**Background**

A national training agency fits out automation benches for technical colleges and shared workshops. Trainees learn to pick, place and assemble small parts. Local firms use the same benches for short runs of up to eight hours a day. The benches are enclosed while a program runs, and have no room for a control cabinet. The agency needs a desktop SCARA robot arm, bought by open tender: about 1,000 a year, in the middle price range.

**Goals**

- Reach 400 mm from the arm's first axis. Payload 1.5 kg, gripper included.
- Vertical travel of at least 200 mm, at 1 m/s.
- Arm joints turn at 180°/s, the tool at 1,000°/s.
- The arm swings at least 75° to either side of straight ahead.
- It returns to a taught point within ±0.05 mm.
- Trainees can teach points by guiding the arm by hand.
- College technicians can replace motors and circuit boards with hand tools, with the robot on its bench.

**Constraints**

- Footprint within 260 x 200 mm, plugs apart; the bench may be drilled. Height up to 760 mm, mass up to 18 kg.
- Each bench supplies 48 V DC, 240 W. The motors together may take 192 W.
- Existing grippers clamp on a round 16 mm h7 shank at least 20 mm long, and plug into a 15-pole D-sub socket with four inputs and four outputs at 24 V.
- Bench equipment needs 16 inputs and 16 outputs at 24 V, and Ethernet.
- The bench's two-channel stop button must cut motor power. The load must not fall when power goes. A trainer must then be able to move the arm up or down by hand.
- Safety to ISO 10218-1.
- Dry rooms, 10 to 35 °C, light dust.

**Design reasoning**

**What the tool asks of each axis**

1. **Loads.** Two links of 200 mm give the reach. I estimate 6.6 kg for everything that rises and falls; with the payload that is 8.1 kg, or 80 N. Straight and loaded, the arm has about 0.5 kg m² about its first axis, of which the payload alone makes 1.5 x 0.4² = 0.24. The load case for the structure is a slow crash downward at full reach. The lift's drive is held to 180 N downward, so the tool presses with 180 + 80 = 260 N at most. A crash at full speed strikes harder than that, and is still to be tested.

**Where the vertical travel goes**

2. **The whole arm rides on a column.** The alternative is a fixed arm with a sliding tool shaft. For 200 mm of travel that shaft is about 300 long, and 16 mm of solid steel weighs 0.5 kg, with its nut and a second motor besides, all at the far end of the arm. Each kilogram there adds 0.16 kg m² to the shoulder's 0.5. Lifting the whole arm costs a stronger lift motor, but that stands still. I take 240 mm of travel, which leaves 40 for grippers of different lengths. The shaft's end moves from 49 to 289 mm above the bench.

3. **Spine and rails.** A 6063 extrusion carries two 15 mm profile rails, 84 apart, with two blocks on each, 78 apart. The crash puts 260 N about 0.5 m ahead of the rails: 130 / 0.078 / 2 = 830 N on a block, against 4.6 kN. The shoulder bracket's two legs pass either side of a fixed strip 50 wide in the column's 90 mm opening, so the opening shrinks to two slots of 20.

4. **Ball screw, not belt.** A 16 x 20 screw gives 1 m/s at 3,000 rpm. The 200 W motor gives 0.64 x 2π x 0.9 / 0.02 = 180 N, against 80 N of weight. A belt on a 20-tooth, 3 mm pulley moves 60 mm a turn, so the same motor would give 60 N and could not hold the arm without a reducer. The motor's spring-applied brake of 1.3 N m holds 1.3 x 2π / 0.02 = 408 N.

**Turning the arm and the tool**

5. **Shoulder and elbow: strain wave sets of 50 to 1.** At the shoulder, 0.32 x 50 x 0.75 = 12 N m brings the loaded arm to 180°/s in about 0.15 s, the motor's own inertia included. Two belt stages of 9 to 1 would give 2.6 N m and take 0.6 s. The elbow has the same motor and a smaller set, which limits it to 5.4 N m, with peaks of 18; it turns only about 0.1 kg m².

6. **One crossed roller bearing in each joint.** The crash tilts the shoulder by 260 x 0.4 = 104 N m. Its 30 x 55 bearing bears 8,360 x 0.042 / 2 = 176. The elbow sees 52 against 63, which is the tighter of the two; with the 260 N along its axis counted, about a seventh is left.

7. **Tool: two belts, 9 to 1.** A 50 to 1 set would need 8,300 rpm from the motor at 1,000°/s. The belts need 1,500 and give 0.16 x 9 x 0.9 = 1.3 N m. The motor stands beside the shaft in the wrist tower. The tool belt pulls 1.3 / 0.0215 = 60 N. Both idler pulleys hang below their bearings, so the lower bearing carries more than the belts' whole pull and is a 608; I estimate 17,000 h for it at full speed.

**Links, cables and stopping**

8. **Links.** Both frames are milled 6061, with decks 5 thick and 10.5 at the hubs. Castings would still need bearing seats, pilots and dowel holes cut. Each cover is a left and a right half that draw off sideways, with a separate roof.

9. **Cables.** Each servo drive sits on the same link as its motor, or on the column, so one eight-core trunk serves the arm instead of separate motor and encoder leads. It climbs in a drag chain of R28, which is 7.5 times the thicker cable. Across shoulder and elbow it becomes five loose 1.6 mm strands that hang in a bow, because a round cable would twist in so short a length.

10. **Stop.** Two relays, one for each channel, cut the motors' 48 V. Further contacts on them cut the brake's feed, so it closes whatever the processors do. A flush button on the rear panel opens the brake while held, from 24 V ahead of the relays. The 80 N of weight would then drop the arm, so a relay on the lift's drive shorts the lift motor's windings. It closes of itself once that motor can no longer be driven, and the button works only then. The weight turns the screw with 80 x 0.02 / 2π = 0.255 N m, which sends about 6 x 0.255 / 0.64 = 2.4 A through contacts made for 8; how fast the arm still sinks is to be tested. With the bench supply off, the button needs 24 V from outside: each robot comes with two 12 V lead batteries of 1.2 Ah in a case, with a charger and a plug for the I/O terminal. All that the converters otherwise feed should take 0.7 x 48 = 34 W at most, or 1.4 A at 24 V, which the batteries give for a quarter of an hour.

11. **Base.** Three stacked boards, a fan and a braking resistor lie under the column, which saves the cabinet. Loaded and straight, the robot's centre of mass lies about 40 ahead of the base plate, so six M6 screws hold it to the bench.

**Making 1,000 a year**

- *Gravity die casting, A356:* base housing; walls 4.5, 1° of draft outside, seats milled.
- *Extrusion, 6063:* spine and slot strip; the spine's rail seats are milled.
- *Milling, 6061:* base plate, carriage, bracket, supports, link frames; most deep inside corners are R5.5 for a 10 mm cutter.
- *Turning:* joint housings in 6061, hubs in C45, clamp rings and tool shaft in 42CrMo4. Each hub, clamp ring and reducer cup has its pin holes matched, and the three stay a set.
- *Injection moulding:* covers in PC-ABS, mostly 2.1 to 2.5 thick, trunk guides in acetal, port door in TPE.
- *Laser-cut sheet:* lids, brackets, drive plates, rear panel.
- *Bought:* motors, reducers, bearings, screw, rails, belts, seals, chain, connectors.

**Assembly**

1. Screw the rails to the spine; add screw, carriage, coupling, motor and drive.
2. Bolt the column to the base housing. Plug the boards' leads and close the base with its plate and panel.
3. Fit strip and chain, cap, upper cover and shoulder bracket.
4. Build each reducer on the bench; its motor, with the wave generator, goes in last.
5. Bolt the inner arm under the shoulder, fit the shoulder cover and the arm's lid, then bolt the forearm under the elbow. As two links meet, drop the trunk plug through its slot and close the guide round the strands.
6. Close the forearm's lid, the arm covers and the shells; set the zeros; test brake and stop.

**Check against the brief**

- Reach: met, 400 mm.
- Payload: met by calculation, 80 N on a lift rated 180 N.
- Travel and lift speed: met, 240 mm, and 1 m/s by calculation.
- Joint and tool speeds: met by calculation, at 1,500 motor rpm.
- Swing: met, ±85°, with buffers at 86°.
- Repeatability: to be tested. One encoder step at the shoulder moves the tool by less than 0.001 mm, so reducers and frames decide it.
- Hand guiding: missed until the enabling switch is in. One press on a button under the inner arm must free the joints until that switch, held in the other hand, is let go. Where it plugs in, and how its two channels cut the motors' power, are to be worked out; feel to be tested.
- Service on the bench: missed in part. Belts, motors and the arm's boards come out in place (the arm is first lowered onto its bumpers, as the brake leaves with the lift motor), but the base's three boards need the base plate off, so the robot must be unbolted. These boards must go on a tray that draws out to the rear once the panel is off; how their plugs are reached is to be worked out. The top one already has a pin strip only 2.5 high, as a socket strip, 11 high, would catch on a spine screw.
- Footprint: met, 230 x 181 with the sockets.
- Height: met, 687 mm.
- Mass: met, about 16 kg.
- Power: met for the motors, 4 A x 48 V = 192 W, held by the drives. The converters' 0.7 A brings the total to 226 W of the bench's 240, but that 0.7 A is not yet shown: all they feed, the 24 V outputs included, must be added up before release. The lift at full force and speed would need about 200 W by itself, motor losses apart, so it cannot quite give both at once, nor can the axes all do their utmost together.
- Gripper shank: met, 22 mm long.
- Tool socket, bench inputs and outputs, Ethernet: met by design, with a 15-pole D-sub for four inputs and four outputs, two terminals of 20 poles for 16 and 16, and two RJ45 sockets; to be tested.
- Stop and holding the load: met by design, with two relays in series and a brake that holds 408 N against 80; to be tested.
- Moving the arm by hand: after a stop, met by design; with the bench supply off, met by design with the battery case from the box, which must be kept charged. The force, and how fast the arm sinks, are to be tested.
- ISO 10218-1: missed until the enabling switch is in; the rest is to be assessed.
- Eight-hour duty, room temperature and dust: to be tested.
- Price: not costed.

Weak spots that remain:

- Collisions are sensed only from motor current, and 260 N can hurt a hand, so the enclosure stays necessary. It is open while a trainee guides the arm: the motors may then run only while a three-position enabling switch is held, with the tool kept to 250 mm/s and the lift to a lower force, still to be worked out.
- With shoulder and elbow both fully turned to one side, the tool's axis comes 88 mm from the column's. The column's radius is 75 and the forearm's 31, so the controller bars that corner, and more of it low down, where the base is wider.
- The elbow bearing has only about a seventh in hand in a slow crash, and one at full speed may damage it. The force of that blow must be worked out before release; if it is more than the bearing bears, the elbow needs a larger one, or the lift a lower speed downward.

**Guiding by hand still lacks its switch, and the boards are still shut in**

The enabling switch and the board tray are not yet in the model that follows. The switch holds up the release because someone could be hurt, the tray because the brief asks for what it gives.

design.py (build123d, millimetres) builds the pieces and their assembly, and ends with product, the parts list, where each made piece names the folder of its shop programs. Its other words: bodies: what moves as one, the first standing still; joins: how the copies of a body hold; joints: a tree, each at 0 in the pose drawn; couples: gears, screws, belts and cables; cables: drawn only; order: each copy with the way it comes from, and how far; show: about six seconds of the product at work; stands: false if it is held, hung or bolted down; mounted: what a wall, door or bench holds; slings: cloth or cord fast to two bodies; yearly: how many are made in a year; spec: the ratings, loads, sizes and flows of such a product; drives: what moves each axis; tools: tool points with their payload; unit: two parts of one bought reducer or screw; tolerances: datums, sizes and fits that matter, by piece. Part 1 of 5:

FILE: design.py
"""Four-axis bench SCARA: a lift column that carries shoulder, elbow and tool axes. Reach 400, payload 1.5 kg."""
import math
from functools import cache
from typing import NamedTuple

from build123d import *

# Pieces are drawn with +x ahead of the robot and +y to its left; HOME turns it to face -y.

# ---------------------------------------------------------------- axes and pose
SHOULDER_X = 123  # shoulder axis ahead of the column's axis: 209 from the rear sockets
LINK = 200
STROKE = 240
SHOULDER_RANGE, ELBOW_RANGE, TOOL_RANGE = 85, 130, 360
LIFT, SHOULDER, ELBOW = -16, -57, 38
CARRIAGE_Z, ARM_Z, FOREARM_Z = 380, 362, 311  # undersides of bracket, inner arm and forearm at the top of the stroke

# ---------------------------------------------------------------- shop standards
PITCH = {2.5: 0.45, 3: 0.5, 4: 0.7, 5: 0.8, 6: 1}
CLEARANCE = {2.5: 2.9, 3: 3.4, 4: 4.5, 5: 5.5, 6: 6.6}
HEAD = {2.5: 4.5, 3: 5.5, 4: 7, 5: 8.5, 6: 10}
COUNTERBORE = {3: 6.2, 4: 8, 5: 9.5, 6: 11}
KEY = {2.5: 2, 3: 2.5, 4: 3, 5: 4, 6: 5}
LEAD_IN = 0.3
DOWEL, DOWEL_SLIP = (3, 8), 3.04  # a pair of dowels is pressed into one piece; the other's holes are reamed larger, which takes up the scatter of their distance
CORNER_R = 5.5  # inside corners that a cutter of 10 leaves
WALL, ROOF = 2.2, 2.5  # of moulded covers
DRAFT = 0.5  # of the shoulder cover's upright sides and the arm covers' decks
SEAM = 0.3  # between the left and the right half of a cover
SLOPE = 10  # of the column's top and the towers' fronts
SHEET, BEND_R = 2, 2  # of lids and brackets
BOARD_T = 1.6

# ---------------------------------------------------------------- base
PLATE_REAR, PLATE_FRONT, PLATE_W, PLATE_T, PLATE_R = -80, 95, 230, 10, 20
TABLE_HOLES = [(x, s * y) for x, y in ((-55, 107.5), (55, 107.5), (86, 80)) for s in (1, -1)]  # for M6
BASE_L, BASE_W, BASE_R, BASE_TOP, BASE_DRAFT = 160, 200, 40, 72, 1
BASE_WALL, BASE_ROOF, BASE_RIB, BASE_RIB_Z = 4.5, 5, 4, 60
BASE_BOSS, BASE_BOSS_D = (63, 83), 13
SEAT_X, SEAT_R, SEAT_Z, LUG_X, LUG_TOP, FOOT_SCREW_Z = (-38, 15), 12, 72.5, (16, 28), 83, 78
VENT_X, VENT_Z, VENT_PITCH, VENT_COUNT, VENT_SLOT, VENT_ANGLE = 11, 19, 4.6, 9, (18, 2), 28
VENT_FRAME, VENT_FRAME_Y = (53, 54), 98.6
PANEL_X, PANEL_W, PANEL_Z, PANEL_T, PANEL_GAP = -78.5, 114, (10.5, 68.5), 1.5, (98, 65)
STACK = (-76, 33, 94)  # rear edge, front edge and width of the base's boards
STACK_Z = POWER_Z, IO_Z, CONTROLLER_Z = 16, 32.6, 49.2
# Stacking connectors of 2 x 10 poles link the three boards: the tails of each upper one stand 6 deep in the one under it
HEADER_AT, HEADER, HEADER_PITCH, HEADER_PIN, HEADER_TAIL = (22, -24), (5, 25.4, 11), 2.54, (0.64, 1), 10  # HEADER_PIN: a tail and its hole
PIN_STRIP_H = 2.5  # the top board's strip has pins only, and is low enough to pass under the spine's screws
STACK_HOLES = [(x, y) for x in (-48, 28) for y in (-42, 42)]
HEADER_PINS = [(HEADER_PITCH * (i - 0.5), HEADER_PITCH * (k - 4.5)) for i in range(2) for k in range(10)]
# Rear sockets: width, height, depth, how far the mouth stands out of the panel; and their places across
INLET, INLET_Y = (20, 9, 16, 4), (32, 6)  # 48 V supply and stop button
DSUB9, DSUB9_Y = (31, 12.5, 18, 6), -27
TERMINAL, TERMINAL_Y = (40, 12, 16, 5), (23, -23)
RJ45, RJ45_Y = (16, 13.5, 21, 0), (17, -3)
USB, USB_Y = (7, 13.5, 19, 0), (-21, -33)
RJ45_LEGS, USB_LEGS = (1.6, (13.6,), 7.75), (1.5, (10.9, 17.9), 2.7)  # hole, depths behind the panel's face, half spacing
SWITCH_AT, SWITCH_D = (38, 57.5), 12
RELEASE_AT, RELEASE_D = (-43, 57.5), 8  # the button that frees the lift's brake
FAN, FAN_T, FAN_PITCH, FAN_Y, FAN_Z = 40, 10, 32, 82, 39
FAN_BRACKET_X = (-FAN / 2 - 2, FAN / 2 + 2)
RESISTOR_AT, BATTERY_AT = (0, -74), (29, 0)  # the cell lies behind the slot strip, where it can be changed
RISER_REAR, RISER_FRONT, RISER_D = (-53, 0), (49, 20), 18  # holes in the housing's top that pass the cables with their plugs

# ---------------------------------------------------------------- column
COLUMN_R, SHELL_WALL, SHELL_TOP = 75, 2.5, 645  # SHELL_TOP: height of the sloping edge on the axis
OPENING_Y, OPENING_Z, OPENING_R, SHELL_ROUND = 45, 85, 9, 20
LINE_X, LINE_DROP, LINE_W, LINE_DEPTH, LINE_R = 48, 11, 1, 0.5, 10  # the fine line round each shell
LINE_PITCH, LINE_END = 3.5, 105  # a second one runs inside it, and ends over the foot
SHELL_SCREW_X, SHELL_SCREW_Z = 22, (223.5, 370.5, 512.5)
SHELL_SLOT, SHELL_WELL_D = 4.5, 7.2  # under these three heads lie upright slots, as a shell's length scatters with its shrinkage
HOOD_R, HOOD_Z, HOOD_Y, HOOD_SCREW_Y, HOOD_SCREW_Z = 72.3, 442, 61, 55, (510, 570)
STRIP_R, STRIP_W, STRIP_BACK, STRIP_RIB, STRIP_Z = 69, 50, 60, 14, (73, 544)
CAP_Z, CAP_H, CAP_TOP_R, CAP_FOOT, CAP_SKIRT = 648, 30, 53, (67.5, 4.3), 4
CAP_DISH_R, CAP_DISH = 32, 5
LIGHT_Z, LIGHT_T, LIGHT_FROM, LIGHT_END_R = 18, 2.6, 19, 1.2  # the light line: height in the cap, width, where it begins, and its round ends
CAP_BOSS_R, CAP_BRACKET_Z, LIGHT_BOARD_Z, GUIDE_R = 46, -9, 15.2, 41
SPINE_TOP, SPINE_Y, SPINE_BACK, CHANNEL_BACK, CHANNEL_Y = 580, 64, -36, -32, 32
REGISTER_Y, REGISTER_H, REGISTER_PLAY = 30, 4, 0.02  # milled steps in the channel that line the screw's supports up with the rails
RAIL_X, RAIL_Y, RAIL_Z, RAIL_L, RAIL_PITCH, SPINE_FRONT = 12, 42, 285, 400, 40, 14.5
RAIL_W, RAIL_H, BLOCK_H, BLOCK_W, BLOCK_L, BLOCK_HOLES = 15, 10, 16, 32, 42, (20, 25)  # miniature profile rail 15
SPINE_BOLTS = [(x, s * y) for x, y in ((8.5, 57.5), (-30, 38.5)) for s in (1, -1)]
SPINE_DOWELS = [(8.5, 47), (8.5, -47)]
SCREW_D, SCREW_LEAD, THREAD_Z, JOURNAL_L, DRIVE_END_L = 16, 20, (131, 467), 30, 15
NUT_D, NUT_L, NUT_FLANGE, NUT_PCD = 32, 38, (53, 38, 10), 42
FOOT_SUPPORT_Z, HEAD_SUPPORT_Z, MOTOR_SHELF_Z = (119, 133), (464, 485), (528, 544)
SUPPORT_NOSE_R, SUPPORT_SCREW_Y = 23, (-13, 0, 13)
# The bumpers meet the nut housing 5 beyond the stroke, and may give half their height before anything else meets
BUMPERS, FOOT_BUMPER, HEAD_BUMPER = [(-25.5, 20), (-25.5, -20)], (12, 28), (12, 24)
LOCK_NUT = (12, 21, 7.6)
COUPLING_D, COUPLING_Z = 30, (498, 529)
CHAIN_X, CHAIN_Y, CHAIN_R, CHAIN_H, CHAIN_W, CHAIN_PITCH = 48, -8, 28, 10, 14, 13
CHAIN_FIXED_Z, CHAIN_MOVING_Z, CHAIN_BEND_Z = 335, 458, 484  # at the top of the stroke
CHAIN_CABLES = [(2.4, -2.5), (3.7, 2.5)]  # thickness and place across the chain of a flat power pair and a round signal cable
CLIP_AT, CLIP_Z, CLIP_D = (55.7, 12), (150, 260), 6.6
LIFT_DRIVE_Z = 349

# ---------------------------------------------------------------- carriage, from the bracket's underside
SLIDE_X, SLIDE_T, SLIDE_Y, SLIDE_Z, BLOCK_Z = RAIL_X + BLOCK_H, 10, 58, (-27, 100), (-10, 68)
DATUM_X, DATUM_Y = SLIDE_X - 1.5, RAIL_Y - BLOCK_W / 2  # a land on the plate's back, whose left edge lies against the guide blocks
NUT_HOUSING_Z = (26, 55)
BRACKET_H, BRACKET_X, BRACKET_Y, LEG_Y, SHELF_Z = 44, (71, 81), 50, (27, 43.5), (14.5, 25.5)
LEG_SCREW_Y, LEG_SCREW_Z, LEG_GRIP, SHELF_END, GROOVE_Y, GROOVE_Z = 33.5, (7, 32), 26, 113, (-24, -37), 39
BUFFER, BUFFER_AT, BUFFER_POCKET = (10, 15), (42, 7), (12, 9)  # the inner arm meets them at 86 degrees, and the bracket at 93
SHOULDER_R, SHOULDER_Z, SHOULDER_REAR, SHOULDER_KNEE = 50, (14, 178), 62.5, 113
DISH_R, DISH_DEPTH, DISH_REAR = 45, 10, 105
PILLARS, PILLAR_L, GUSSET_Y, GUSSET_TOP, SLIDE_STEP = [(95, 35), (95, -35)], 140, 40.5, 35.5, (50, 6.5)

# ---------------------------------------------------------------- shoulder and elbow units, each from its seat on the link
JOINT_FLOOR, JOINT_GRIP, SPIGOT_H = SHELF_Z[1] - SHELF_Z[0], 6, 1.5
SHIM_T = 0.2  # a shim under each ring of the roller bearing is chosen so that the ring is clamped by 0.01 to 0.02 when its screws are home
HUB_FACE, PILOT_H = -18.5, 3.5
CLAMP_RING_T, CUP_BORE, CUP_SCREW, CUP_PIN, JOINT_RATIO = 4.5, 11, 4, (3, 12), 50
RIM_DROP, MOUNT_RISE, MOUNT_ROOF = 3.5, 8.5, 5  # the housing's rim under the circular spline's top, and the motor's face over it
O_RING, O_RING_GROOVE = (34, 1), (1.5, 0.75)
# From the motor's face: the wave generator's top, the adapter's set screw, and the tie that holds the trunk cable
GENERATOR_Z, SET_SCREW_Z, TIE_Z = -MOUNT_RISE - 0.3, -6, 54
ADAPTER_D, ADAPTER_FLOOR, GENERATOR_PCD = 23, 1.5, 17
# Across a joint the trunk is a flat row of loose strands. A split guide grips it, and carries it through the slots without touching metal.
TRUNK_D, STRAND_D, STRANDS, STRAND_GAP = 5, 1.6, 5, 0.1
ROW_HALF = (STRANDS - 1) * (STRAND_D + STRAND_GAP) / 2
CABLE_SLOT, SLOT_SWEEP, PLUG_SLOT = 7, 141, (12, 17, 3.5)  # the plug slot passes a trunk plug once the guide is out
GUIDE_H, GUIDE_WALL, GUIDE_PINCH, GUIDE_FLANGE, GUIDE_SCREW_AT = 17, 1.6, 0.05, 2, (3, 13)
GUIDE_MOUTH = [(4, 0), (2, 0.15), (0, 0.6)]  # depth under its top, and how far it is flared there


class Unit(NamedTuple):
    """A strain wave cup set on a crossed roller bearing."""
    d: float  # of the housing
    bore: float  # on both sides of the bearing's outer ring
    screw: float  # eight hold the housing and clamp that ring
    bolt_r: float
    bearing: tuple  # bore, outside, width
    rollers: tuple  # pitch circle, diameter
    seal: tuple
    hub_shoulder_d: float
    hub_screw: float
    hub_bolt_r: float
    cup_z: float
    cup_boss: tuple  # diameter, thickness
    cup_pcd: float
    cup_pin_pcd: float
    teeth_d: float
    spline_z: tuple
    spline_d: float
    spline_pcd: float
    spline_screws: int
    cable_r: float  # where the trunk cable swings round it

    @property
    def hub_top(self):
        return self.cup_z - CLAMP_RING_T

    @property
    def motor_z(self):
        return self.spline_z[1] + MOUNT_RISE


UNITS = SHOULDER_UNIT, ELBOW_UNIT = (
    Unit(d=72, bore=46, screw=4, bolt_r=31.5, bearing=(30, 55, 10), rollers=(42.1, 3.8), seal=(40, 50, 4), hub_shoulder_d=36.5, hub_screw=5, hub_bolt_r=14.5,
         cup_z=14, cup_boss=(27.2, 3), cup_pcd=19, cup_pin_pcd=21.5, teeth_d=43.18, spline_z=(35.5, 42), spline_d=60, spline_pcd=54, spline_screws=12, cable_r=42),  # set 17
    Unit(d=60, bore=37, screw=3, bolt_r=25, bearing=(25, 41, 8), rollers=(32.7, 3), seal=(32, 42, 4), hub_shoulder_d=29, hub_screw=4, hub_bolt_r=11,
         cup_z=12, cup_boss=(23, 2.4), cup_pcd=17, cup_pin_pcd=18.5, teeth_d=35.56, spline_z=(30.5, 36.5), spline_d=50, spline_pcd=44, spline_screws=6, cable_r=33.5))  # set 14
# Servo motors: flange, flange thickness, pilot, pilot height, bolt circle, screw, shaft, shaft length; then the lengths of the case
SERVO_40, SERVO_60 = (40, 5, 30, 2.5, 46, 3, 8, 25), (60, 8, 50, 3, 70, 5, 14, 30)
JOINT_MOTOR_L, TOOL_MOTOR_L, ENCODER_L, LIFT_MOTOR_L, BRAKE_L = 57, 43, 19.5, 65, 32
DRIVE_PLATE_X, DRIVE_Z, DRIVE_W, DRIVE_L, STANDOFF_H = -42, 66, 44, 72, 6
SHOULDER_DRIVE_Z, ARCH_Y, ARCH_Z, ARCH_SCREW_AT = 87.5, (37, 45.5), (10.5, 28), (41, 14.5)
# A drive's power sockets end flush with its edges, one of them in a notch, and its screws lie behind them: each plug has a free way out
DRIVE_NOTCH, DRIVE_HOLES = (-15, 4), [(18, -18), (6, 18), (-32, -18)]
RELAY, RELAY_AT = (29, 12.7, 15.7), (0, -4.7)  # on the lift's drive only; the others leave its place bare
# Sockets with their plugs: depth, width, height. The first two are Micro-Fit 3.0
TRUNK_SOCKET, MOTOR_SOCKET, SIGNAL_SOCKET = (20, 15.7, 7.4), (20, 9.7, 7.4), (6, 10.8, 4.3)
PLUG_OUT = 7.5  # how far a power plug stands out of its socket

# ---------------------------------------------------------------- arms, each from its own axis and underside
ARM_R, ARM_BEAM, ARM_TOP, ARM_FOOT, ARM_KNEE = 39.5, 31, 141.5, 95, 190
FOREARM_R, FOREARM_BEAM, FOREARM_TOP, FOREARM_FOOT, FOREARM_KNEE = 31, 50, 170, 88, 181
TOWER_STEP, TOWER_LEAN, KNEE_R, EDGE_R = 6, 8.8, 60, 1.5
TOWER_FLARE = [(0, 0), (4, 7), (9, 13), (17, 17.5), (27, 19.7)]  # rise and run of a tower's foot
GROOVE_DROPS, GROOVE_W, GROOVE_DEPTH = (6, 10, 14), 1.1, 0.6
# An arm's cover is two halves, which hold the tower's roof between a lip and a ledge. A tongue on each snaps over a ramp under the roof
COVER_DECK, ROOF_PLATE, ROOF_PLAY, ROOF_LIP, ROOF_LEDGE = 2.1, 1.8, 0.1, (1.2, 1), 1.4
TONGUE, TONGUE_BACK, TONGUE_BAR, TONGUE_WINDOW, RAMP_H = (8, 14), 20, 2, 4, 0.8
ARM_SCREWS_AT, FOREARM_SCREWS_AT = ((61, 181), 7), ((46, 122), 41)
STOP_X, STOP_SIZE = 130, (15, 45, 8.5)  # the forearm meets this bar at 135 degrees
BUTTON_X, BUTTON_D, PLUG_X = 90, 18, -5
TOOL_D, TOOL_OUT = 16, 22
PORT_AT, PORT_PAD, PORT_Y, DOOR, DOOR_T = (193, 84), (32, 70), -32.5, (21.5, 48), 1.8
DOOR_DENT, DOOR_DENT_DEPTH, DOOR_TAB, DOOR_LIP = ((-3, 3), (-20, -14)), 2.5, (7, 4.5), 1.5
FLOOR_Z, DECK_T, HUB_DECK_T = 0.5, 5, 10.5
ARM_FRAME_R, ARM_TROUGH_R, ARM_TROUGH_END, ARM_WALL_END, ARM_HORN_X, ELBOW_SEAT_Z = 36.7, 31.5, 120, 178, 186, FLOOR_Z + JOINT_FLOOR
FOREARM_FRAME_R, FOREARM_TROUGH_R, WRIST_PLATE_X, WRIST_PLATE_TOP = 28, 23, 168, 8.5
LAND_PLAY, LAND_RAMP = 0.05, 2  # a cover stands 0.6 or more off its frame, but for lands behind its screws and where the buffers strike
UPPER_BEARING, LOWER_BEARING, TOOL_SEAL = (12, 24, 6), (17, 26, 5), (16, 24, 4)
IDLER_BEARING, TOP_BEARING = (8, 22, 7), (8, 19, 6)  # both belts pull under the first, which bears 410 N
UPPER_BEARING_Z, LOWER_BEARING_Z, IDLER_BEARING_Z, TOP_BEARING_Z = 39, 5.5, 42, 59
UPPER_SEAT_D = UPPER_BEARING[1] + 0.03  # the ring is bonded with retaining compound, so the shaft stays in while the wrist plate is off
COLLAR_D, TOOL_PIN_R, WRIST_PIN_R = 19.5, 4.5, 22  # a gauge pinned to shaft and wrist plate sets the tool axis to zero
PULLEY_HUB_L, PULLEY_PLAY, PULLEY_FLANGE = 7, 0.5, (2, 1)
CLAMP_HUB_D, CLAMP_SCREW_AT, CLAMP_SLIT = 22, (7, 3.5), 1
MOTOR_PLATE_T, CARTRIDGE_WALL, CARTRIDGE_FLANGE, CARTRIDGE_FLATS, TAKE_UP = 4, 2, (44, 3), (39, 28), 1
PORT_BRACKET_Y, TOOL_DRIVE_X = -21, 51
LEAD_SLOT_AT, LEAD_SLOT = (128.5, 19), (14, 8, 3)  # passes the plugs of motor, encoder and tool port; a split grommet is then closed round the leads
LEAD_HOLES, LEAD_OUT = ((3.5, 3), (3, -1)), 1.2  # size and place of the grommet's holes along it, and how far outboard they lie


class Belt(NamedTuple):
    """An endless timing belt on its two pulleys."""
    profile: str
    pitch: float
    teeth: int
    width: float
    z: float  # of its middle
    small: int  # teeth of the pulleys
    large: int
    land: float  # from its pitch line to its land, to its teeth's tips and to its back
    tip: float
    back: float

    def radius(self, teeth):
        return teeth * self.pitch / (2 * math.pi)

    @property
    def centres(self):
        step = self.radius(self.large - self.small)
        c = free = (self.teeth - (self.large + self.small) / 2) * self.pitch / 2
        for _ in range(20):
            a = math.asin(step / c)
            c = (free - step * a) / math.cos(a)
        return c


class Key(NamedTuple):
    """A parallel key to DIN 6885 A."""
    size: float
    length: float
    seat: float  # depths in shaft and hub
    way: float


class Pulley(NamedTuple):
    """Only the small ones have flanges, so that a belt slides onto the large one from the side."""
    belt: Belt
    teeth: int
    bore: float
    hub: int  # 1 up, -1 down, 0 none
    x: float  # along the forearm
    key: Key = None
    clamp: bool = False  # a slit hub, where the teeth leave no room for a keyway

    @property
    def flanged(self):
        return self.teeth == self.belt.small

    @property
    def half(self):
        """From its middle to its face, flange included."""
        return self.belt.width / 2 + PULLEY_PLAY + PULLEY_FLANGE[1] * self.flanged

    @property
    def hub_r(self):
        return CLAMP_HUB_D / 2 if self.clamp else self.bore / 2 + (4 if self.flanged else 6) if self.hub else self.belt.radius(self.teeth)

    @property
    def screw_z(self):
        return self.belt.z + self.hub * (self.half + PULLEY_HUB_L / 2)

    @property
    def key_place(self):
        """The middle of the keyseat's floor, about the shaft's axis; the key ends 1 inside the hub."""
        return spot(0, self.bore / 2 - self.key.seat, self.belt.z + self.hub * (self.half + PULLEY_HUB_L - 1 - self.key.length / 2), LEFT) * Rot(0, 0, 90)

    @property
    def set_screws(self):
        """Where their tips bear: on the key or the flat, and on the shaft a quarter turn on."""
        first = self.bore / 2 + (self.key.size - self.key.seat if self.key else -FLAT_DEPTH)
        return [] if self.clamp else [spot(0, first, self.screw_z, LEFT), spot(-self.bore / 2, 0, self.screw_z, BACK)]


MOTOR_BELT = Belt("2GT", pitch=2, teeth=85, width=9, z=35.5, small=20, large=60, land=0.254, tip=0.9, back=0.4)
TOOL_BELT = Belt("HTD 3M", pitch=3, teeth=87, width=15, z=20.5, small=15, large=45, land=0.381, tip=1.53, back=0.8)
IDLER_X = LINK - TOOL_BELT.centres
TOOL_MOTOR_X = IDLER_X + MOTOR_BELT.centres
PULLEYS = MOTOR_PULLEY, LARGE_IDLER_PULLEY, SMALL_IDLER_PULLEY, TOOL_PULLEY = (
    Pulley(MOTOR_BELT, MOTOR_BELT.small, SERVO_40[6], 1, TOOL_MOTOR_X), Pulley(MOTOR_BELT, MOTOR_BELT.large, IDLER_BEARING[0], 0, IDLER_X, Key(2, 8, 1.2, 1)),
    Pulley(TOOL_BELT, TOOL_BELT.small, IDLER_BEARING[0], -1, IDLER_X, clamp=True), Pulley(TOOL_BELT, TOOL_BELT.large, UPPER_BEARING[0], 1, LINK, Key(4, 16, 2.5, 1.8)))
FLAT_DEPTH = 0.5  # of the motor shafts' flats under the set screws
ARM_DECK, FOREARM_DECK = ARM_BEAM - ROOF, FOREARM_BEAM - ROOF
LID_TOP = FLOOR_Z + SHEET
SLIDE_FRONT = SLIDE_X + SLIDE_T
TAN_SLOPE, TAN_DRAFT = math.tan(math.radians(SLOPE)), math.tan(math.radians(DRAFT))

# ---------------------------------------------------------------- places of holes and screws
UP, DOWN, AHEAD, BACK, LEFT, RIGHT = (0, 0, 1), (0, 0, -1), (1, 0, 0), (-1, 0, 0), (0, 1, 0), (0, -1, 0)
RISING = (Align.CENTER, Align.CENTER, Align.MIN)
SIDES = (1, -1)


def spot(x, y, z, way=UP):
    """A place whose z axis points out of the hole."""
    return Location(Plane((x, y, z), x_dir=LEFT if way[0] else AHEAD, z_dir=way))


def spots(points, z, way=UP):
    return [spot(x, y, z, way) for x, y in points]


def circle_of(r, count, start=0, x=0):
    return [(x + r * math.cos(a := math.radians(start + 360 * k / count)), r * math.sin(a)) for k in range(count)]


def sunk(places, depth):
    return [p * Pos(0, 0, -depth) for p in places]


def within(frame, places):
    return [frame * p for p in places]


# Each list gives the faces that the heads bear on.
BASE_SCREWS = spots([(a * BASE_BOSS[0], b * BASE_BOSS[1]) for a in SIDES for b in SIDES], 6.5, DOWN)
SPINE_SCREWS = spots(SPINE_BOLTS, BASE_RIB_Z + 2, DOWN)
PANEL_SCREWS = [spot(PANEL_X - PANEL_T, s * 53, z, BACK) for s in SIDES for z in (16, 63)]
FAN_SCREWS = [spot(a * FAN_PITCH / 2, FAN_Y + FAN_T, FAN_Z + b * FAN_PITCH / 2, LEFT) for a in SIDES for b in SIDES]
FAN_FOOT_SCREWS = spots([(s * 14, FAN_Y - 14) for s in SIDES], PLATE_T + SHEET)
RESISTOR_SCREWS = spots([(RESISTOR_AT[0] + s * 20, RESISTOR_AT[1] + s * 10.7) for s in SIDES], PLATE_T + 2)
BATTERY_SCREWS = spots([(BATTERY_AT[0], BATTERY_AT[1] + s * 32) for s in SIDES], BASE_TOP + 2)
RAIL_SCREWS = [spot(RAIL_X + RAIL_H - 4.5, s * RAIL_Y, RAIL_Z + RAIL_PITCH * (k - 4.5), AHEAD) for s in SIDES for k in range(10)]
FOOT_SUPPORT_SCREWS, HEAD_SUPPORT_SCREWS, MOTOR_SHELF_SCREWS = [
    [spot(SPINE_BACK, y, z, BACK) for y in SUPPORT_SCREW_Y] for z in (sum(FOOT_SUPPORT_Z) / 2, HEAD_SUPPORT_Z[0] + 11, MOTOR_SHELF_Z[0] + 7)]
BEARING_CAP_SCREWS = spots(circle_of(18, 4, 45), HEAD_SUPPORT_Z[1] + 4)
LIFT_MOTOR_SCREWS = spots(circle_of(SERVO_60[4] / 2, 4, 45), MOTOR_SHELF_Z[1] + SERVO_60[1])
STRIP_SCREWS = [spot(STRIP_R - 0.5, 0, z, AHEAD) for z in (FOOT_SCREW_Z, sum(MOTOR_SHELF_Z) / 2)]
CHAIN_FIXED_SCREWS = [spot(CHAIN_X + CHAIN_W / 2, 0, CHAIN_FIXED_Z + z, BACK) for z in (5, 15)]
CHAIN_MOVING_SCREWS = [spot(CHAIN_X - CHAIN_W / 2, CHAIN_Y - CHAIN_R - CHAIN_H, CHAIN_MOVING_Z - CARRIAGE_Z + z, AHEAD) for z in (5, 15)]
CLIP_SCREWS = [spot(STRIP_BACK - 2, 0, z, BACK) for z in CLIP_Z]
HOOD_SCREWS = [spot(SPINE_FRONT + SHELL_WALL, s * HOOD_SCREW_Y, z, AHEAD) for s in SIDES for z in HOOD_SCREW_Z]
SHELL_SCREWS = {s: [spot(x, s * (SPINE_Y + SHELL_WALL), z, (0, s, 0)) for x, z in
                    [(SHELL_SCREW_X, FOOT_SCREW_Z), *((-SHELL_SCREW_X, z) for z in (FOOT_SCREW_Z, *SHELL_SCREW_Z))]] for s in SIDES}
CAP = Pos(0, 0, CAP_Z) * Rot(0, SLOPE, 0)
CAP_LEG_SCREWS = [spot(x, s * (SPINE_Y + SHEET), z, (0, s, 0)) for s in SIDES for x, z in ((8.5, SPINE_TOP - 22), (-21.5, SPINE_TOP - 8))]
CAP_SCREWS = spots(circle_of(CAP_BOSS_R, 4)[1:], CAP_BRACKET_Z - SHEET, DOWN)
LIGHT_SCREWS = spots([circle_of(CAP_BOSS_R, 1, s * 35)[0] for s in SIDES], LIGHT_BOARD_Z, DOWN)
BLOCKS = [spot(RAIL_X, s * RAIL_Y, z, AHEAD) for s in SIDES for z in BLOCK_Z]
BLOCK_SCREWS = [b * Pos(u * BLOCK_HOLES[1] / 2, v * BLOCK_HOLES[0] / 2, BLOCK_H + SLIDE_STEP[1]) for b in BLOCKS for u in SIDES for v in SIDES]
NUT_HOLES = [p for k, p in enumerate(circle_of(NUT_PCD / 2, 6)) if k % 3]
NUT_SCREWS = spots(NUT_HOLES, NUT_HOUSING_Z[0] - NUT_FLANGE[2], DOWN)
NUT_HOUSING_SCREWS = [spot(DATUM_X + 4.5, s * 14, NUT_HOUSING_Z[0] + z, AHEAD) for s in SIDES for z in (7, 22)]
BRACKET_SCREWS = [spot(SLIDE_FRONT + LEG_GRIP, s * LEG_SCREW_Y, z, AHEAD) for s in SIDES for z in LEG_SCREW_Z]
BRACKET_DOWELS = [(SLIDE_FRONT, s * LEG_SCREW_Y, sum(LEG_SCREW_Z) / 2) for s in SIDES]
BUFFERS = [spot(BRACKET_X[1] - BUFFER_POCKET[1], s * BUFFER_AT[0], BUFFER_AT[1], AHEAD) for s in SIDES]
PILLAR_SCREWS, PILLAR_TOPS = spots(PILLARS, SHELF_Z[1] - 5, DOWN), spots(PILLARS, SHELF_Z[1] + PILLAR_L, DOWN)
JOINT_SCREWS = {u: spots(circle_of(u.bolt_r, 8, 22.5), -JOINT_GRIP, DOWN) for u in UNITS}
HUB_SCREWS = {u: spots(circle_of(u.hub_bolt_r, 6, 30), HUB_FACE + PILOT_H - HUB_DECK_T, DOWN) for u in UNITS}
HUB_DOWELS = {u: circle_of(u.hub_bolt_r, 2) for u in UNITS}
CUP_SCREWS = {u: spots(circle_of(u.cup_pcd / 2, 6), u.cup_z + u.cup_boss[1]) for u in UNITS}
CUP_PINS = {u: circle_of(u.cup_pin_pcd / 2, 2, 90) for u in UNITS}
SPLINE_SCREWS = {u: spots(circle_of(u.spline_pcd / 2, u.spline_screws), u.spline_z[1]) for u in UNITS}
MOUNT_SCREWS = {u: spots(circle_of((u.d + u.spline_d) / 4, 4, 70), u.motor_z) for u in UNITS}
GENERATOR_HOLES = circle_of(GENERATOR_PCD / 2, 4, 45)
MOTOR_SCREWS = spots(circle_of(SERVO_40[4] / 2, 4, 45), SERVO_40[1])
GUIDE_HALVES = {u: [Pos(u.cable_r, 0, HUB_FACE + PILOT_H) * Rot(0, 0, turn) for turn in (0, 180)] for u in UNITS}
GUIDE_SCREW = spot(*GUIDE_SCREW_AT, -DECK_T - GUIDE_FLANGE, DOWN)
DRIVE_PLATE_SCREWS, ELBOW_PLATE_SCREWS = [[spot(DRIVE_PLATE_X + SHEET, s * y, 10, AHEAD) for y in (0, 17)] for s in SIDES]
ARCH_SCREWS = [spot(DRIVE_PLATE_X + SHEET, s * ARCH_SCREW_AT[0], ARCH_SCREW_AT[1], AHEAD) for s in SIDES]
DRIVE_BOARD, SHOULDER_BOARD = (Location(Plane((DRIVE_PLATE_X + STANDOFF_H, 0, z), x_dir=UP, z_dir=AHEAD)) for z in (DRIVE_Z, SHOULDER_DRIVE_Z))
ELBOW_PLATE = Pos(2 * DRIVE_PLATE_X + SHEET, 0, 0) * Rot(0, 0, 180)  # turned over, so that its drive's screws and plugs face away from the motor
DRIVE_SCREWS, DRIVE_STANDOFFS = spots(DRIVE_HOLES, BOARD_T), spots(DRIVE_HOLES, -STANDOFF_H)
ARM_COVER_SCREWS, FOREARM_COVER_SCREWS = [[spot(x, s * (r - 0.1), z, (0, s, 0)) for s in SIDES for x in xs]
                                          for r, (xs, z) in ((ARM_R, ARM_SCREWS_AT), (FOREARM_R, FOREARM_SCREWS_AT))]
ARM_LID_HOLES = [(-ARM_TROUGH_R, 0), *((x, s * ARM_TROUGH_R) for x in (15, 100) for s in SIDES)]
FOREARM_LID_HOLES = [(-FOREARM_TROUGH_R, 0), *((x, s * FOREARM_TROUGH_R) for x in (95, 156) for s in SIDES)]
ARM_LID_SCREWS, FOREARM_LID_SCREWS = spots(ARM_LID_HOLES, FLOOR_Z, DOWN), spots(FOREARM_LID_HOLES, FLOOR_Z, DOWN)
STOP_SCREWS = spots([(STOP_X, s * (STOP_SIZE[1] - STOP_SIZE[0]) / 2) for s in SIDES], FLOOR_Z - 4, DOWN)
WRIST_WALL_R = (FOREARM_FRAME_R + FOREARM_TROUGH_R) / 2
WRIST_HOLES = [*((WRIST_PLATE_X + 7, s * WRIST_WALL_R) for s in SIDES), *(circle_of(WRIST_WALL_R, 1, s * 45, LINK)[0] for s in SIDES)]
WRIST_SCREWS = spots(WRIST_HOLES, FLOOR_Z + 3.5, DOWN)
WRIST_DOWELS = [(LINK - 10, s * WRIST_WALL_R) for s in SIDES]
CLAMP_SCREW = spot(*CLAMP_SCREW_AT, SMALL_IDLER_PULLEY.screw_z, LEFT)
CARTRIDGE_HOLES = [(a * 15.5, b * 9) for a in SIDES for b in SIDES]
CARTRIDGE_SCREWS = within(Pos(IDLER_X, 0), spots(CARTRIDGE_HOLES, FOREARM_DECK + CARTRIDGE_FLANGE[1] + 0.5))
MOTOR_PLATE_HOLES = [(a * 11, b * 23.5) for a in SIDES for b in SIDES]
MOTOR_PLATE_SCREWS = within(Pos(TOOL_MOTOR_X, 0), spots(MOTOR_PLATE_HOLES, FOREARM_DECK + MOTOR_PLATE_T))
LEAD_GROMMETS = [Pos(LEAD_SLOT_AT[0], s * LEAD_SLOT_AT[1], FOREARM_DECK) * Rot(0, 0, 90 + 90 * s) for s in SIDES]
PORT_BRACKET_SCREWS = spots([(LINK + s * 12, y) for s in SIDES for y in (15, -12)], FOREARM_DECK + SHEET)
PORT = spot(PORT_AT[0], PORT_BRACKET_Y + SHEET, PORT_AT[1], RIGHT)
PORT_PITCH = 33.3  # D-sub shell size A
PORT_SCREWS = [PORT * Pos(0, s * PORT_PITCH / 2, SHEET) for s in SIDES]


# ---------------------------------------------------------------- features, used inside a BuildPart
def outline(points, plane=Plane.XZ):
    with BuildSketch(plane) as sketch:
        Polygon(*points, align=None)
    return sketch.sketch


def turn(points, mode=Mode.ADD):
    """Revolves a profile of (radius, z) about z."""
    revolve(outline(points), Axis.Z, mode=mode)


def prism(sketch, z0, z1, mode=Mode.ADD, taper=0):
    extrude(Pos(0, 0, z0) * sketch, amount=abs(z1 - z0), dir=UP if z1 > z0 else DOWN, taper=taper, mode=mode)


def across(profile, y0, y1, mode=Mode.ADD):
    """Extrudes a side profile from y0 to y1."""
    extrude(Pos(0, y0, 0) * profile, amount=y1 - y0, dir=LEFT, mode=mode)


def block(xs, ys, zs, mode=Mode.ADD):
    with Locations((sum(xs) / 2, sum(ys) / 2, sum(zs) / 2)):
        Box(*(abs(b - a) for a, b in (xs, ys, zs)), mode=mode)


def boss(d, z0, z1, points=((0, 0),), mode=Mode.ADD):
    with Locations(*spots(points, z0)):
        Cylinder(d / 2, z1 - z0, align=RISING, mode=mode)


def bore(d, z0, z1, points=((0, 0),)):
    boss(d, z0, z1, points, Mode.SUBTRACT)


@cache
def revolved(*points):
    with BuildPart() as solid:
        turn(points)
    return solid.part


def pattern(tool, places, mode=Mode.SUBTRACT):
    with Locations(*places):
        add(tool, mode=mode)


def drill_point(d, depth):
    return (d / 2, -depth), (0, -depth - 0.3 * d)


def drilled(d, depth, places, blind=False):
    pattern(revolved((0, 0), (d / 2, 0), *(drill_point(d, depth) if blind else ((d / 2, -depth), (0, -depth)))), places)


def tapped(size, depth, places, pitches=3):
    """A blind thread, drilled so many pitches deeper."""
    core = size - PITCH[size]
    pattern(revolved((0, 0), (size / 2, 0), (size / 2, -depth), (core / 2, -depth), *drill_point(core, depth + pitches * PITCH[size])), places)


def dowel_holes(places, d=DOWEL[0]):
    drilled(d, DOWEL[1] / 2 + 0.8, places, blind=True)


def counterbored(size, grip, sink, places):
    """Clearance for a shank under each head, and for the head above it."""
    r, big = CLEARANCE[size] / 2, COUNTERBORE[size] / 2
    pattern(revolved((0, sink), (big, sink), (big, 0), (r, 0), (r, -grip), (0, -grip)), places)


def countersink(size, grip, proud=1):
    r, big = CLEARANCE[size] / 2, 1.12 * size
    return revolved((0, proud), (big + proud, proud), (r, r - big), (r, -grip), (0, -grip))


def bearing_seat(d, depth, places):
    """A bore with its lead-in."""
    pattern(revolved((0, 0), (d / 2 + LEAD_IN, 0), (d / 2, -LEAD_IN), (d / 2, -depth), (0, -depth)), places)


def stadium(x0, x1, r):
    """A bar with round ends of radius r about x0 and x1."""
    with BuildSketch() as sketch:
        with Locations(((x0 + x1) / 2, 0)):
            SlotCenterToCenter(x1 - x0, 2 * r)
    return sketch.sketch


def bullet(x0, x1, r):
    """The same with a square end at x1."""
    with BuildSketch() as sketch:
        with Locations((x0, 0)):
            Circle(r)
            Rectangle(r, 2 * r, align=(Align.MAX, Align.CENTER), mode=Mode.INTERSECT)
            Rectangle(x1 - x0, 2 * r, align=(Align.MIN, Align.CENTER))
    return sketch.sketch


def rounded(points, r, plane=Plane.XY):
    with BuildSketch(plane) as sketch:
        Polygon(*points, align=None)
        fillet(sketch.vertices(), r)
    return sketch.sketch


def pad(xs, ys, r, plane=Plane.XY):
    return rounded([(xs[0], ys[0]), (xs[1], ys[0]), (xs[1], ys[1]), (xs[0], ys[1])], r, plane)


def oblong(length, width, r):
    """A centred rectangle with round corners."""
    return pad((-length / 2, length / 2), (-width / 2, width / 2), r)


def mirrored(half):
    return [*half, *((x, -y) for x, y in reversed(half) if y)]


def arc_slot(x, r, sweep):
    """The slot round a joint in which the trunk cable swings."""
    with BuildSketch() as sketch:
        SlotArc(Edge.make_circle(r, Plane((x, 0, 0)), -sweep, sweep), CABLE_SLOT)
    return sketch.sketch


def bent_edge(xs, y, z, side, rise):
    """A quarter bend along x that leaves a flat at height z and ends in a leg whose outer face is at y."""
    outer = BEND_R + SHEET
    with BuildSketch(Plane.YZ.offset(xs[0])) as sketch:
        with Locations((y - side * outer, z + rise * outer)):
            Circle(outer)
            Circle(BEND_R, mode=Mode.SUBTRACT)
        with Locations((y - side * outer / 2, z + rise * outer / 2)):
            Rectangle(outer, outer, mode=Mode.INTERSECT)
    extrude(sketch.sketch, amount=xs[1] - xs[0], dir=AHEAD)

# ---------------------------------------------------------------- base
def make_base_plate():
    with BuildPart() as plate:
        prism(pad((PLATE_REAR, PLATE_FRONT), (-PLATE_W / 2, PLATE_W / 2), PLATE_R), 0, PLATE_T)
        bore(CLEARANCE[6], 0, PLATE_T, TABLE_HOLES)
        counterbored(6, 4, 7, BASE_SCREWS)
        tapped(3, 7, [*spots(STACK_HOLES, PLATE_T), *sunk(FAN_FOOT_SCREWS, SHEET), *sunk(RESISTOR_SCREWS, 2)])
    return plate.part


def base_plan(inset):
    return pad((inset - BASE_L / 2, BASE_L / 2 - inset), (inset - BASE_W / 2, BASE_W / 2 - inset), BASE_R - inset)


def base_outside(stock=0):
    """The housing's outside with the spine's seat and the lugs for shells and strip; stock stands on what is milled."""
    with BuildPart() as outside:
        prism(base_plan(-stock * math.tan(math.radians(BASE_DRAFT))), PLATE_T - stock, BASE_TOP, taper=BASE_DRAFT)
        fillet(outside.edges().group_by(Axis.Z)[-1], 2)
        prism(pad(SEAT_X, (-SPINE_Y, SPINE_Y), SEAT_R), BASE_TOP, SEAT_Z + stock)
        for xs, ys in [(LUG_X, (53, SPINE_Y + 1.2)), (LUG_X, (-SPINE_Y - 1.2, -53)), ((STRIP_BACK - 11, STRIP_BACK + 1.2), (-6, 6))]:
            prism(pad(xs, ys, 2), BASE_TOP, LUG_TOP, taper=1.5)
    return outside.part


def base_room(stock=0):
    """The hollow under the housing's top, between its corner bosses, ribs and bolt pads."""
    low, roof = PLATE_T - stock, BASE_TOP - BASE_ROOF
    with BuildPart() as room:
        prism(base_plan(BASE_WALL), PLATE_T, roof, taper=1.5)
        if stock:
            prism(base_plan(BASE_WALL), low, PLATE_T)
        corners = [(p.position.X, p.position.Y) for p in BASE_SCREWS]
        pattern(revolved((0, low), (BASE_BOSS_D / 2, low), (BASE_BOSS_D / 2, PLATE_T), (BASE_BOSS_D / 2 + 1.5, roof), (0, roof)), spots(corners, 0))
        for s in SIDES:  # cheeks for the rear panel's screws
            prism(pad((-BASE_L / 2, -71), sorted((s * PANEL_GAP[0] / 2, s * 58)), 2), low, roof, Mode.SUBTRACT, taper=-1)
            across(outline([(8.5 - BASE_RIB / 2, BASE_RIB_Z + 2), (8.5 + BASE_RIB / 2, BASE_RIB_Z + 2), (9 + BASE_RIB / 2, roof), (8 - BASE_RIB / 2, roof)]), *sorted((0, s * BASE_W / 2)), Mode.SUBTRACT)
            extrude(outline([(s * 58 - BASE_RIB / 2, BASE_RIB_Z + 2), (s * 58 + BASE_RIB / 2, BASE_RIB_Z + 2), (s * 58 + BASE_RIB / 2 + 0.5, roof), (s * 58 - BASE_RIB / 2 - 0.5, roof)], Plane.YZ),
                    amount=BASE_L / 2, both=True, mode=Mode.SUBTRACT)
        pattern(revolved((0, 0), (6.5, 0), (7, 2 + BASE_RIB_Z - roof), (0, 2 + BASE_RIB_Z - roof)), SPINE_SCREWS)
    return room.part


def panel_gap():
    """The notch in the rear wall, open downward so that the die can draw."""
    half, top = PANEL_GAP[0] / 2, PANEL_GAP[1]
    with BuildPart() as gap:
        extrude(outline([(-half - 0.5, 0), (half + 0.5, 0), (half - 0.7, top), (0.7 - half, top)], Plane.YZ.offset(-BASE_L / 2 - 5)), amount=18, dir=AHEAD)
    return gap.part


def vent_slots():
    return [(a * VENT_X, VENT_Z + k * VENT_PITCH + (a < 0)) for a in SIDES for k in range(VENT_COUNT)]


def make_base_housing():
    with BuildPart() as housing:
        add(base_outside())
        add([base_room(), panel_gap()], mode=Mode.SUBTRACT)
        extrude(pad((-PANEL_W / 2 - 0.5, PANEL_W / 2 + 0.5), (0, PANEL_Z[1] + 0.5), 3.5, Plane.YZ.offset(PANEL_X)), amount=3, dir=BACK, mode=Mode.SUBTRACT)
        with BuildSketch(Plane.XZ) as slots:
            with Locations(*vent_slots()):
                SlotOverall(*VENT_SLOT, rotation=-VENT_ANGLE)
        w, h = VENT_FRAME
        frame = pad((-w / 2, w / 2), (0, PLATE_T + h), 5, Plane.XZ) - pad((1 - w / 2, w / 2 - 1), (1, PLATE_T + h - 1), 4, Plane.XZ)
        for s in SIDES:
            block(LUG_X, (s * SPINE_Y, s * COLUMN_R), (SEAT_Z, LUG_TOP), Mode.SUBTRACT)
            across(slots.sketch, *sorted((s * 93.5, s * BASE_W / 2)), Mode.SUBTRACT)
            across(frame, *sorted((s * VENT_FRAME_Y, s * BASE_W)), Mode.SUBTRACT)
        block((STRIP_BACK, COLUMN_R), (-7, 7), (SEAT_Z, LUG_TOP), Mode.SUBTRACT)
        bore(RISER_D, BASE_TOP - BASE_ROOF, BASE_TOP, (RISER_REAR, RISER_FRONT))
        drilled(CLEARANCE[6], 12, SPINE_SCREWS)
        dowel_holes(spots(SPINE_DOWELS, SEAT_Z))
        drilled(3, BASE_ROOF, sunk(BATTERY_SCREWS, 2))
        tapped(6, 14, sunk(BASE_SCREWS, PLATE_T - 6.5))
        drilled(3, 10, sunk(PANEL_SCREWS, PANEL_T))
        drilled(3, 12, [*sunk([SHELL_SCREWS[s][0] for s in SIDES], SHELL_WALL), spot(STRIP_BACK, 0, FOOT_SCREW_Z, AHEAD)])
    return housing.part


def rear_sockets():
    """Size, place across and board height of each socket in the rear panel."""
    rows = [(INLET, INLET_Y, POWER_Z), (DSUB9, [DSUB9_Y], POWER_Z), (TERMINAL, TERMINAL_Y, IO_Z), (RJ45, RJ45_Y, CONTROLLER_Z), (USB, USB_Y, CONTROLLER_Z)]
    return [(size, y, z + BOARD_T) for size, ys, z in rows for y in ys]


def make_rear_panel():
    with BuildPart() as panel:
        with BuildSketch(Plane.YZ.offset(PANEL_X - PANEL_T)):
            with Locations((0, sum(PANEL_Z) / 2)):
                RectangleRounded(PANEL_W, PANEL_Z[1] - PANEL_Z[0], 3)
            for (w, h, *_), y, z in rear_sockets():
                with Locations((y, z + h / 2)):
                    RectangleRounded(w + 0.8, h + 0.8, 0.5, mode=Mode.SUBTRACT)
            for at, d in ((SWITCH_AT, SWITCH_D), (RELEASE_AT, RELEASE_D)):
                with Locations(at):
                    Circle(d / 2 + 0.1, mode=Mode.SUBTRACT)
        extrude(amount=PANEL_T)
        drilled(CLEARANCE[3], PANEL_T, PANEL_SCREWS)
    return panel.part


def make_fan_bracket():
    xs, knee = FAN_BRACKET_X, BEND_R + SHEET
    with BuildPart() as bracket:
        block(xs, (FAN_Y - 20, FAN_Y - knee), (PLATE_T, PLATE_T + SHEET))
        bent_edge(xs, FAN_Y, PLATE_T, 1, 1)
        block(xs, (FAN_Y - SHEET, FAN_Y), (PLATE_T + knee, FAN_Z + FAN / 2 + 1))
        drilled(FAN - 4, SHEET, [spot(0, FAN_Y, FAN_Z, LEFT)])
        drilled(CLEARANCE[3], SHEET, sunk(FAN_SCREWS, FAN_T))
        drilled(CLEARANCE[3], SHEET, FAN_FOOT_SCREWS)
    return bracket.part


def stack_board():
    with BuildPart() as board:
        prism(pad(STACK[:2], (-STACK[2] / 2, STACK[2] / 2), 2), 0, BOARD_T)
        bore(3.2, 0, BOARD_T, STACK_HOLES)
        bore(HEADER_PIN[1], 0, BOARD_T, [(HEADER_AT[0] + x, HEADER_AT[1] + y) for x, y in HEADER_PINS])
    return board.part


def make_power_board():  # fuses, stop relays, 24 V and 5 V rails, brake chopper
    return stack_board()


def make_io_board():  # 16 inputs and 16 outputs at 24 V
    return stack_board()


def make_controller_board():  # carrier of the Linux module, with holes for the legs of the sockets' shields
    with BuildPart() as board:
        add(stack_board())
        for rows, (d, depths, half) in ((RJ45_Y, RJ45_LEGS), (USB_Y, USB_LEGS)):
            bore(d, 0, BOARD_T, [(PANEL_X - PANEL_T + depth, y + s * half) for y in rows for depth in depths for s in SIDES])
    return board.part


# ---------------------------------------------------------------- column
SPINE_OUTSIDE = [(SPINE_FRONT, SPINE_Y), (-27, SPINE_Y), (SPINE_BACK, 40)]
SPINE_SECTION = mirrored([(CHANNEL_BACK, REGISTER_Y), (CHANNEL_BACK + REGISTER_H, REGISTER_Y), (CHANNEL_BACK + REGISTER_H, CHANNEL_Y), (RAIL_X, CHANNEL_Y),
                          (RAIL_X, RAIL_Y + RAIL_W / 2), (SPINE_FRONT, RAIL_Y + RAIL_W / 2), *SPINE_OUTSIDE])
SUPPORT_Y = REGISTER_Y - REGISTER_PLAY
SPINE_VOID = [(5, 34.5), (5, 51), (2.5, 53), (2.5, 61.5), (-15.5, 61.5), (-15.5, 54), (-18, 52), (-28.5, 52), (-31, 45), (-26.5, 44.5), (-24, 42), (-24, 34.5)]
LIFT_DRIVE = Pos(SPINE_BACK + DRIVE_PLATE_X, 0, LIFT_DRIVE_Z) * Rot(0, 0, 180)


def make_spine():  # an extrusion: two closed boxes behind the rails, and a channel for the screw
    with BuildPart() as spine:
        with BuildSketch(Plane.XY.offset(SEAT_Z)):
            Polygon(*SPINE_SECTION, align=None)
            for s in SIDES:
                Polygon(*[(x, s * y) for x, y in SPINE_VOID[::s]], align=None, mode=Mode.SUBTRACT)
        extrude(amount=SPINE_TOP - SEAT_Z, dir=UP)
        tapped(6, 16, spots(SPINE_BOLTS, SEAT_Z, DOWN))
        dowel_holes(spots(SPINE_DOWELS, SEAT_Z, DOWN), DOWEL_SLIP)
        drilled(3, 7.5, sunk(RAIL_SCREWS, RAIL_H - 4.5))
        drilled(CLEARANCE[5], CHANNEL_BACK - SPINE_BACK, FOOT_SUPPORT_SCREWS + HEAD_SUPPORT_SCREWS + MOTOR_SHELF_SCREWS)
        drilled(3, CHANNEL_BACK - SPINE_BACK, sunk(within(LIFT_DRIVE, DRIVE_PLATE_SCREWS), SHEET))
        tapped(3, 8, [*sunk(HOOD_SCREWS, SHELL_WALL), *sunk(SHELL_SCREWS[1][1:] + SHELL_SCREWS[-1][1:], SHELL_WALL), *sunk(CAP_LEG_SCREWS, SHEET)])
    return spine.part


def support_plan():
    """A block that lies between the steps of the spine's channel, with a nose that clears the guide blocks."""
    with BuildSketch() as plan:
        add(pad((CHANNEL_BACK, 0), (-SUPPORT_Y, SUPPORT_Y), 1))
        Circle(SUPPORT_NOSE_R)
        fillet([v for v in plan.vertices() if abs(v.X) < 0.01 and abs(abs(v.Y) - SUPPORT_NOSE_R) < 0.01], CORNER_R)
    return plan.sketch


def make_foot_support():  # holds the screw's floating bearing
    low, top = FOOT_SUPPORT_Z
    with BuildPart() as support:
        prism(support_plan(), low, top)
        bearing_seat(26, top - low, [spot(0, 0, top)])
        tapped(4, 8, spots(BUMPERS, top))
        tapped(5, 10, sunk(FOOT_SUPPORT_SCREWS, CHANNEL_BACK - SPINE_BACK))
    return support.part


def make_head_support():  # the screw hangs in its two angular contact bearings
    low, top = HEAD_SUPPORT_Z
    with BuildPart() as support:
        prism(support_plan(), low, top)
        bore(24, low, top)
        bearing_seat(28, top - THREAD_Z[1], [spot(0, 0, top)])
        tapped(3, 8, sunk(BEARING_CAP_SCREWS, 4))
        tapped(4, 8, spots(BUMPERS, low, DOWN))
        tapped(5, 10, sunk(HEAD_SUPPORT_SCREWS, CHANNEL_BACK - SPINE_BACK))
    return support.part


def make_bearing_cap():  # its spigot clamps the outer rings while its flange stands 0.2 clear
    with BuildPart() as cap:
        turn([(11.5, -2), (13.65, -2), (13.95, -1.7), (13.95, 0.2), (22, 0.2), (22, 3.5), (21.5, 4), (11.5, 4)])
        drilled(CLEARANCE[3], 4, within(Pos(0, 0, -HEAD_SUPPORT_Z[1]), BEARING_CAP_SCREWS))
    return cap.part


def make_motor_shelf():  # carries the lift motor; its nose holds the top of the strip
    low, top = MOTOR_SHELF_Z
    with BuildPart() as shelf:
        prism(rounded(mirrored([(CHANNEL_BACK, SUPPORT_Y), (31, SUPPORT_Y), (STRIP_BACK, 8)])[::-1], 1), low, top)
        bore(COUPLING_D + 4, low, top)
        bearing_seat(SERVO_60[2], SERVO_60[3] + 0.5, [spot(0, 0, top)])
        drilled(5, top - low, sunk(LIFT_MOTOR_SCREWS, SERVO_60[1]))
        tapped(5, 10, sunk(MOTOR_SHELF_SCREWS, CHANNEL_BACK - SPINE_BACK))
        tapped(3, 9, [spot(STRIP_BACK, 0, (low + top) / 2, AHEAD)])
    return shelf.part


def strip_section():
    with BuildSketch() as section:
        Circle(STRIP_R)
        with BuildSketch(mode=Mode.SUBTRACT):
            Circle(STRIP_R - SHELL_WALL)
            with Locations((STRIP_BACK + 10, 0)):
                Rectangle(20, STRIP_RIB, mode=Mode.SUBTRACT)
        with Locations((STRIP_R, 0)):
            Rectangle(STRIP_R, STRIP_W, mode=Mode.INTERSECT)
    return section.sketch


def make_slot_strip():
    with BuildPart() as strip:
        prism(strip_section(), *STRIP_Z)
        pattern(countersink(3, STRIP_R - STRIP_BACK), STRIP_SCREWS)
        tapped(3, 6, [spot(STRIP_BACK, 0, screw.position.Z, BACK) for screw in CHAIN_FIXED_SCREWS + CLIP_SCREWS], pitches=2)
    return strip.part


def under_slope(z, x0=-COLUMN_R - 5, x1=COLUMN_R + 5, low=0):
    """Side profile of all that lies under the column's sloping top, which crosses the axis at z."""
    return [(x0, low), (x1, low), (x1, z - x1 * TAN_SLOPE), (x0, z - x0 * TAN_SLOPE)]


def front_rounded(z, x, low, r):
    """The same profile, ending at x in two round corners."""
    with BuildSketch(Plane.XZ) as profile:
        Polygon(*under_slope(z, x1=x, low=low), align=None)
        fillet(profile.vertices().group_by(Axis.X)[-1], r)
    return profile.sketch


def shell_opening():
    """What the front opening and the sloping top take from a shell."""
    edge = math.sqrt(COLUMN_R**2 - OPENING_Y**2)
    with BuildPart() as opening:
        block((-COLUMN_R - 4, COLUMN_R + 4), (-1, COLUMN_R + 4), (SHELL_TOP - 3 * SHELL_ROUND, CAP_Z + CAP_H))
        across(front_rounded(SHELL_TOP, edge, 0, SHELL_ROUND), -1, COLUMN_R + 4, Mode.SUBTRACT)
        extrude(pad((-OPENING_Y, OPENING_Y), (OPENING_Z, CAP_Z + CAP_H), OPENING_R, Plane.YZ), amount=COLUMN_R + 4, dir=AHEAD)
    return opening.part


def shell_lines():
    def edge(inset, low):
        return front_rounded(SHELL_TOP - LINE_DROP - inset, LINE_X - inset, low + inset, LINE_R - inset)

    outer = edge(0, OPENING_Z) - edge(LINE_W, OPENING_Z)
    inner = edge(LINE_PITCH, 0) - edge(LINE_PITCH + LINE_W, 0) - outline(under_slope(LINE_END + LINE_X * TAN_SLOPE))
    with BuildPart() as lines:
        across(outer + inner, 0, COLUMN_R + 1)
        bore(2 * (COLUMN_R - LINE_DEPTH), 0, CAP_Z + CAP_H)
    return lines.part


def screw_well(depth, d=6.4):
    """The recess for a button head, and the hole under it."""
    return revolved((0, depth), (d / 2 + depth * TAN_DRAFT, depth), (d / 2, 0), (CLEARANCE[3] / 2, 0), (CLEARANCE[3] / 2, -SHELL_WALL), (0, -SHELL_WALL))


def shell_wells(side):
    """The two screws at a shell's foot locate it in round holes; the others stand in slots."""
    with BuildPart() as slotted:
        add(screw_well(10, SHELL_WELL_D))
        with BuildSketch():
            SlotOverall(SHELL_SLOT, CLEARANCE[3], rotation=90)
        extrude(amount=-SHELL_WALL)
    return [place * (slotted.part if place.position.Z > OPENING_Z else screw_well(10)) for place in SHELL_SCREWS[side]]


def well_boss(depth):
    return revolved((0, depth), (5 + depth * TAN_DRAFT * 1.2, depth), (5, -SHELL_WALL), (0, -SHELL_WALL))


@cache
def make_left_shell():
    with BuildPart() as shell:
        boss(2 * COLUMN_R, BASE_TOP + 0.3, CAP_Z + CAP_H - 1)
        bore(2 * (COLUMN_R - SHELL_WALL), 0, CAP_Z + CAP_H)
        pattern(well_boss(8), SHELL_SCREWS[1], Mode.ADD)
        boss(2 * COLUMN_R, 0, CAP_Z + CAP_H, mode=Mode.INTERSECT)
        block((-COLUMN_R - 1, COLUMN_R + 1), (SEAM / 2, COLUMN_R + 1), (0, CAP_Z + CAP_H), Mode.INTERSECT)
        add([shell_opening(), shell_lines()], mode=Mode.SUBTRACT)
        add(shell_wells(1), mode=Mode.SUBTRACT)
    return shell.part


def make_right_shell():
    with BuildPart() as shell:
        mirror(make_left_shell(), Plane.XZ)
    return shell.part


HOOD_TOP = CAP_Z - CAP_SKIRT - 0.3


def hood_limits():
    """The upper front cover's outline, seen from above and from the side."""
    with BuildPart() as limits:
        across(outline(under_slope(HOOD_TOP, x0=0, low=HOOD_Z)), -COLUMN_R, COLUMN_R)
        prism(outline(mirrored([(0, HOOD_Y + 1.4), (COLUMN_R + 5, HOOD_Y - 1.4)])[::-1], Plane.XY), 0, CAP_Z, Mode.INTERSECT)
    return limits.part


def make_upper_cover():  # its screws lie in wells under the shells' edges
    with BuildPart() as cover:
        boss(2 * HOOD_R, HOOD_Z - 1, CAP_Z)
        bore(2 * (HOOD_R - SHELL_WALL), 0, CAP_Z)
        add(hood_limits(), mode=Mode.INTERSECT)
        pattern(well_boss(40), HOOD_SCREWS, Mode.ADD)
        boss(2 * HOOD_R, 0, CAP_Z, mode=Mode.INTERSECT)
        pattern(screw_well(45), HOOD_SCREWS)
    return cover.part


CAP_LEAN = (CAP_FOOT[0] - CAP_TOP_R) / (CAP_H - CAP_FOOT[1])


def cap_radius(z):
    return CAP_TOP_R + (CAP_H - z) * CAP_LEAN
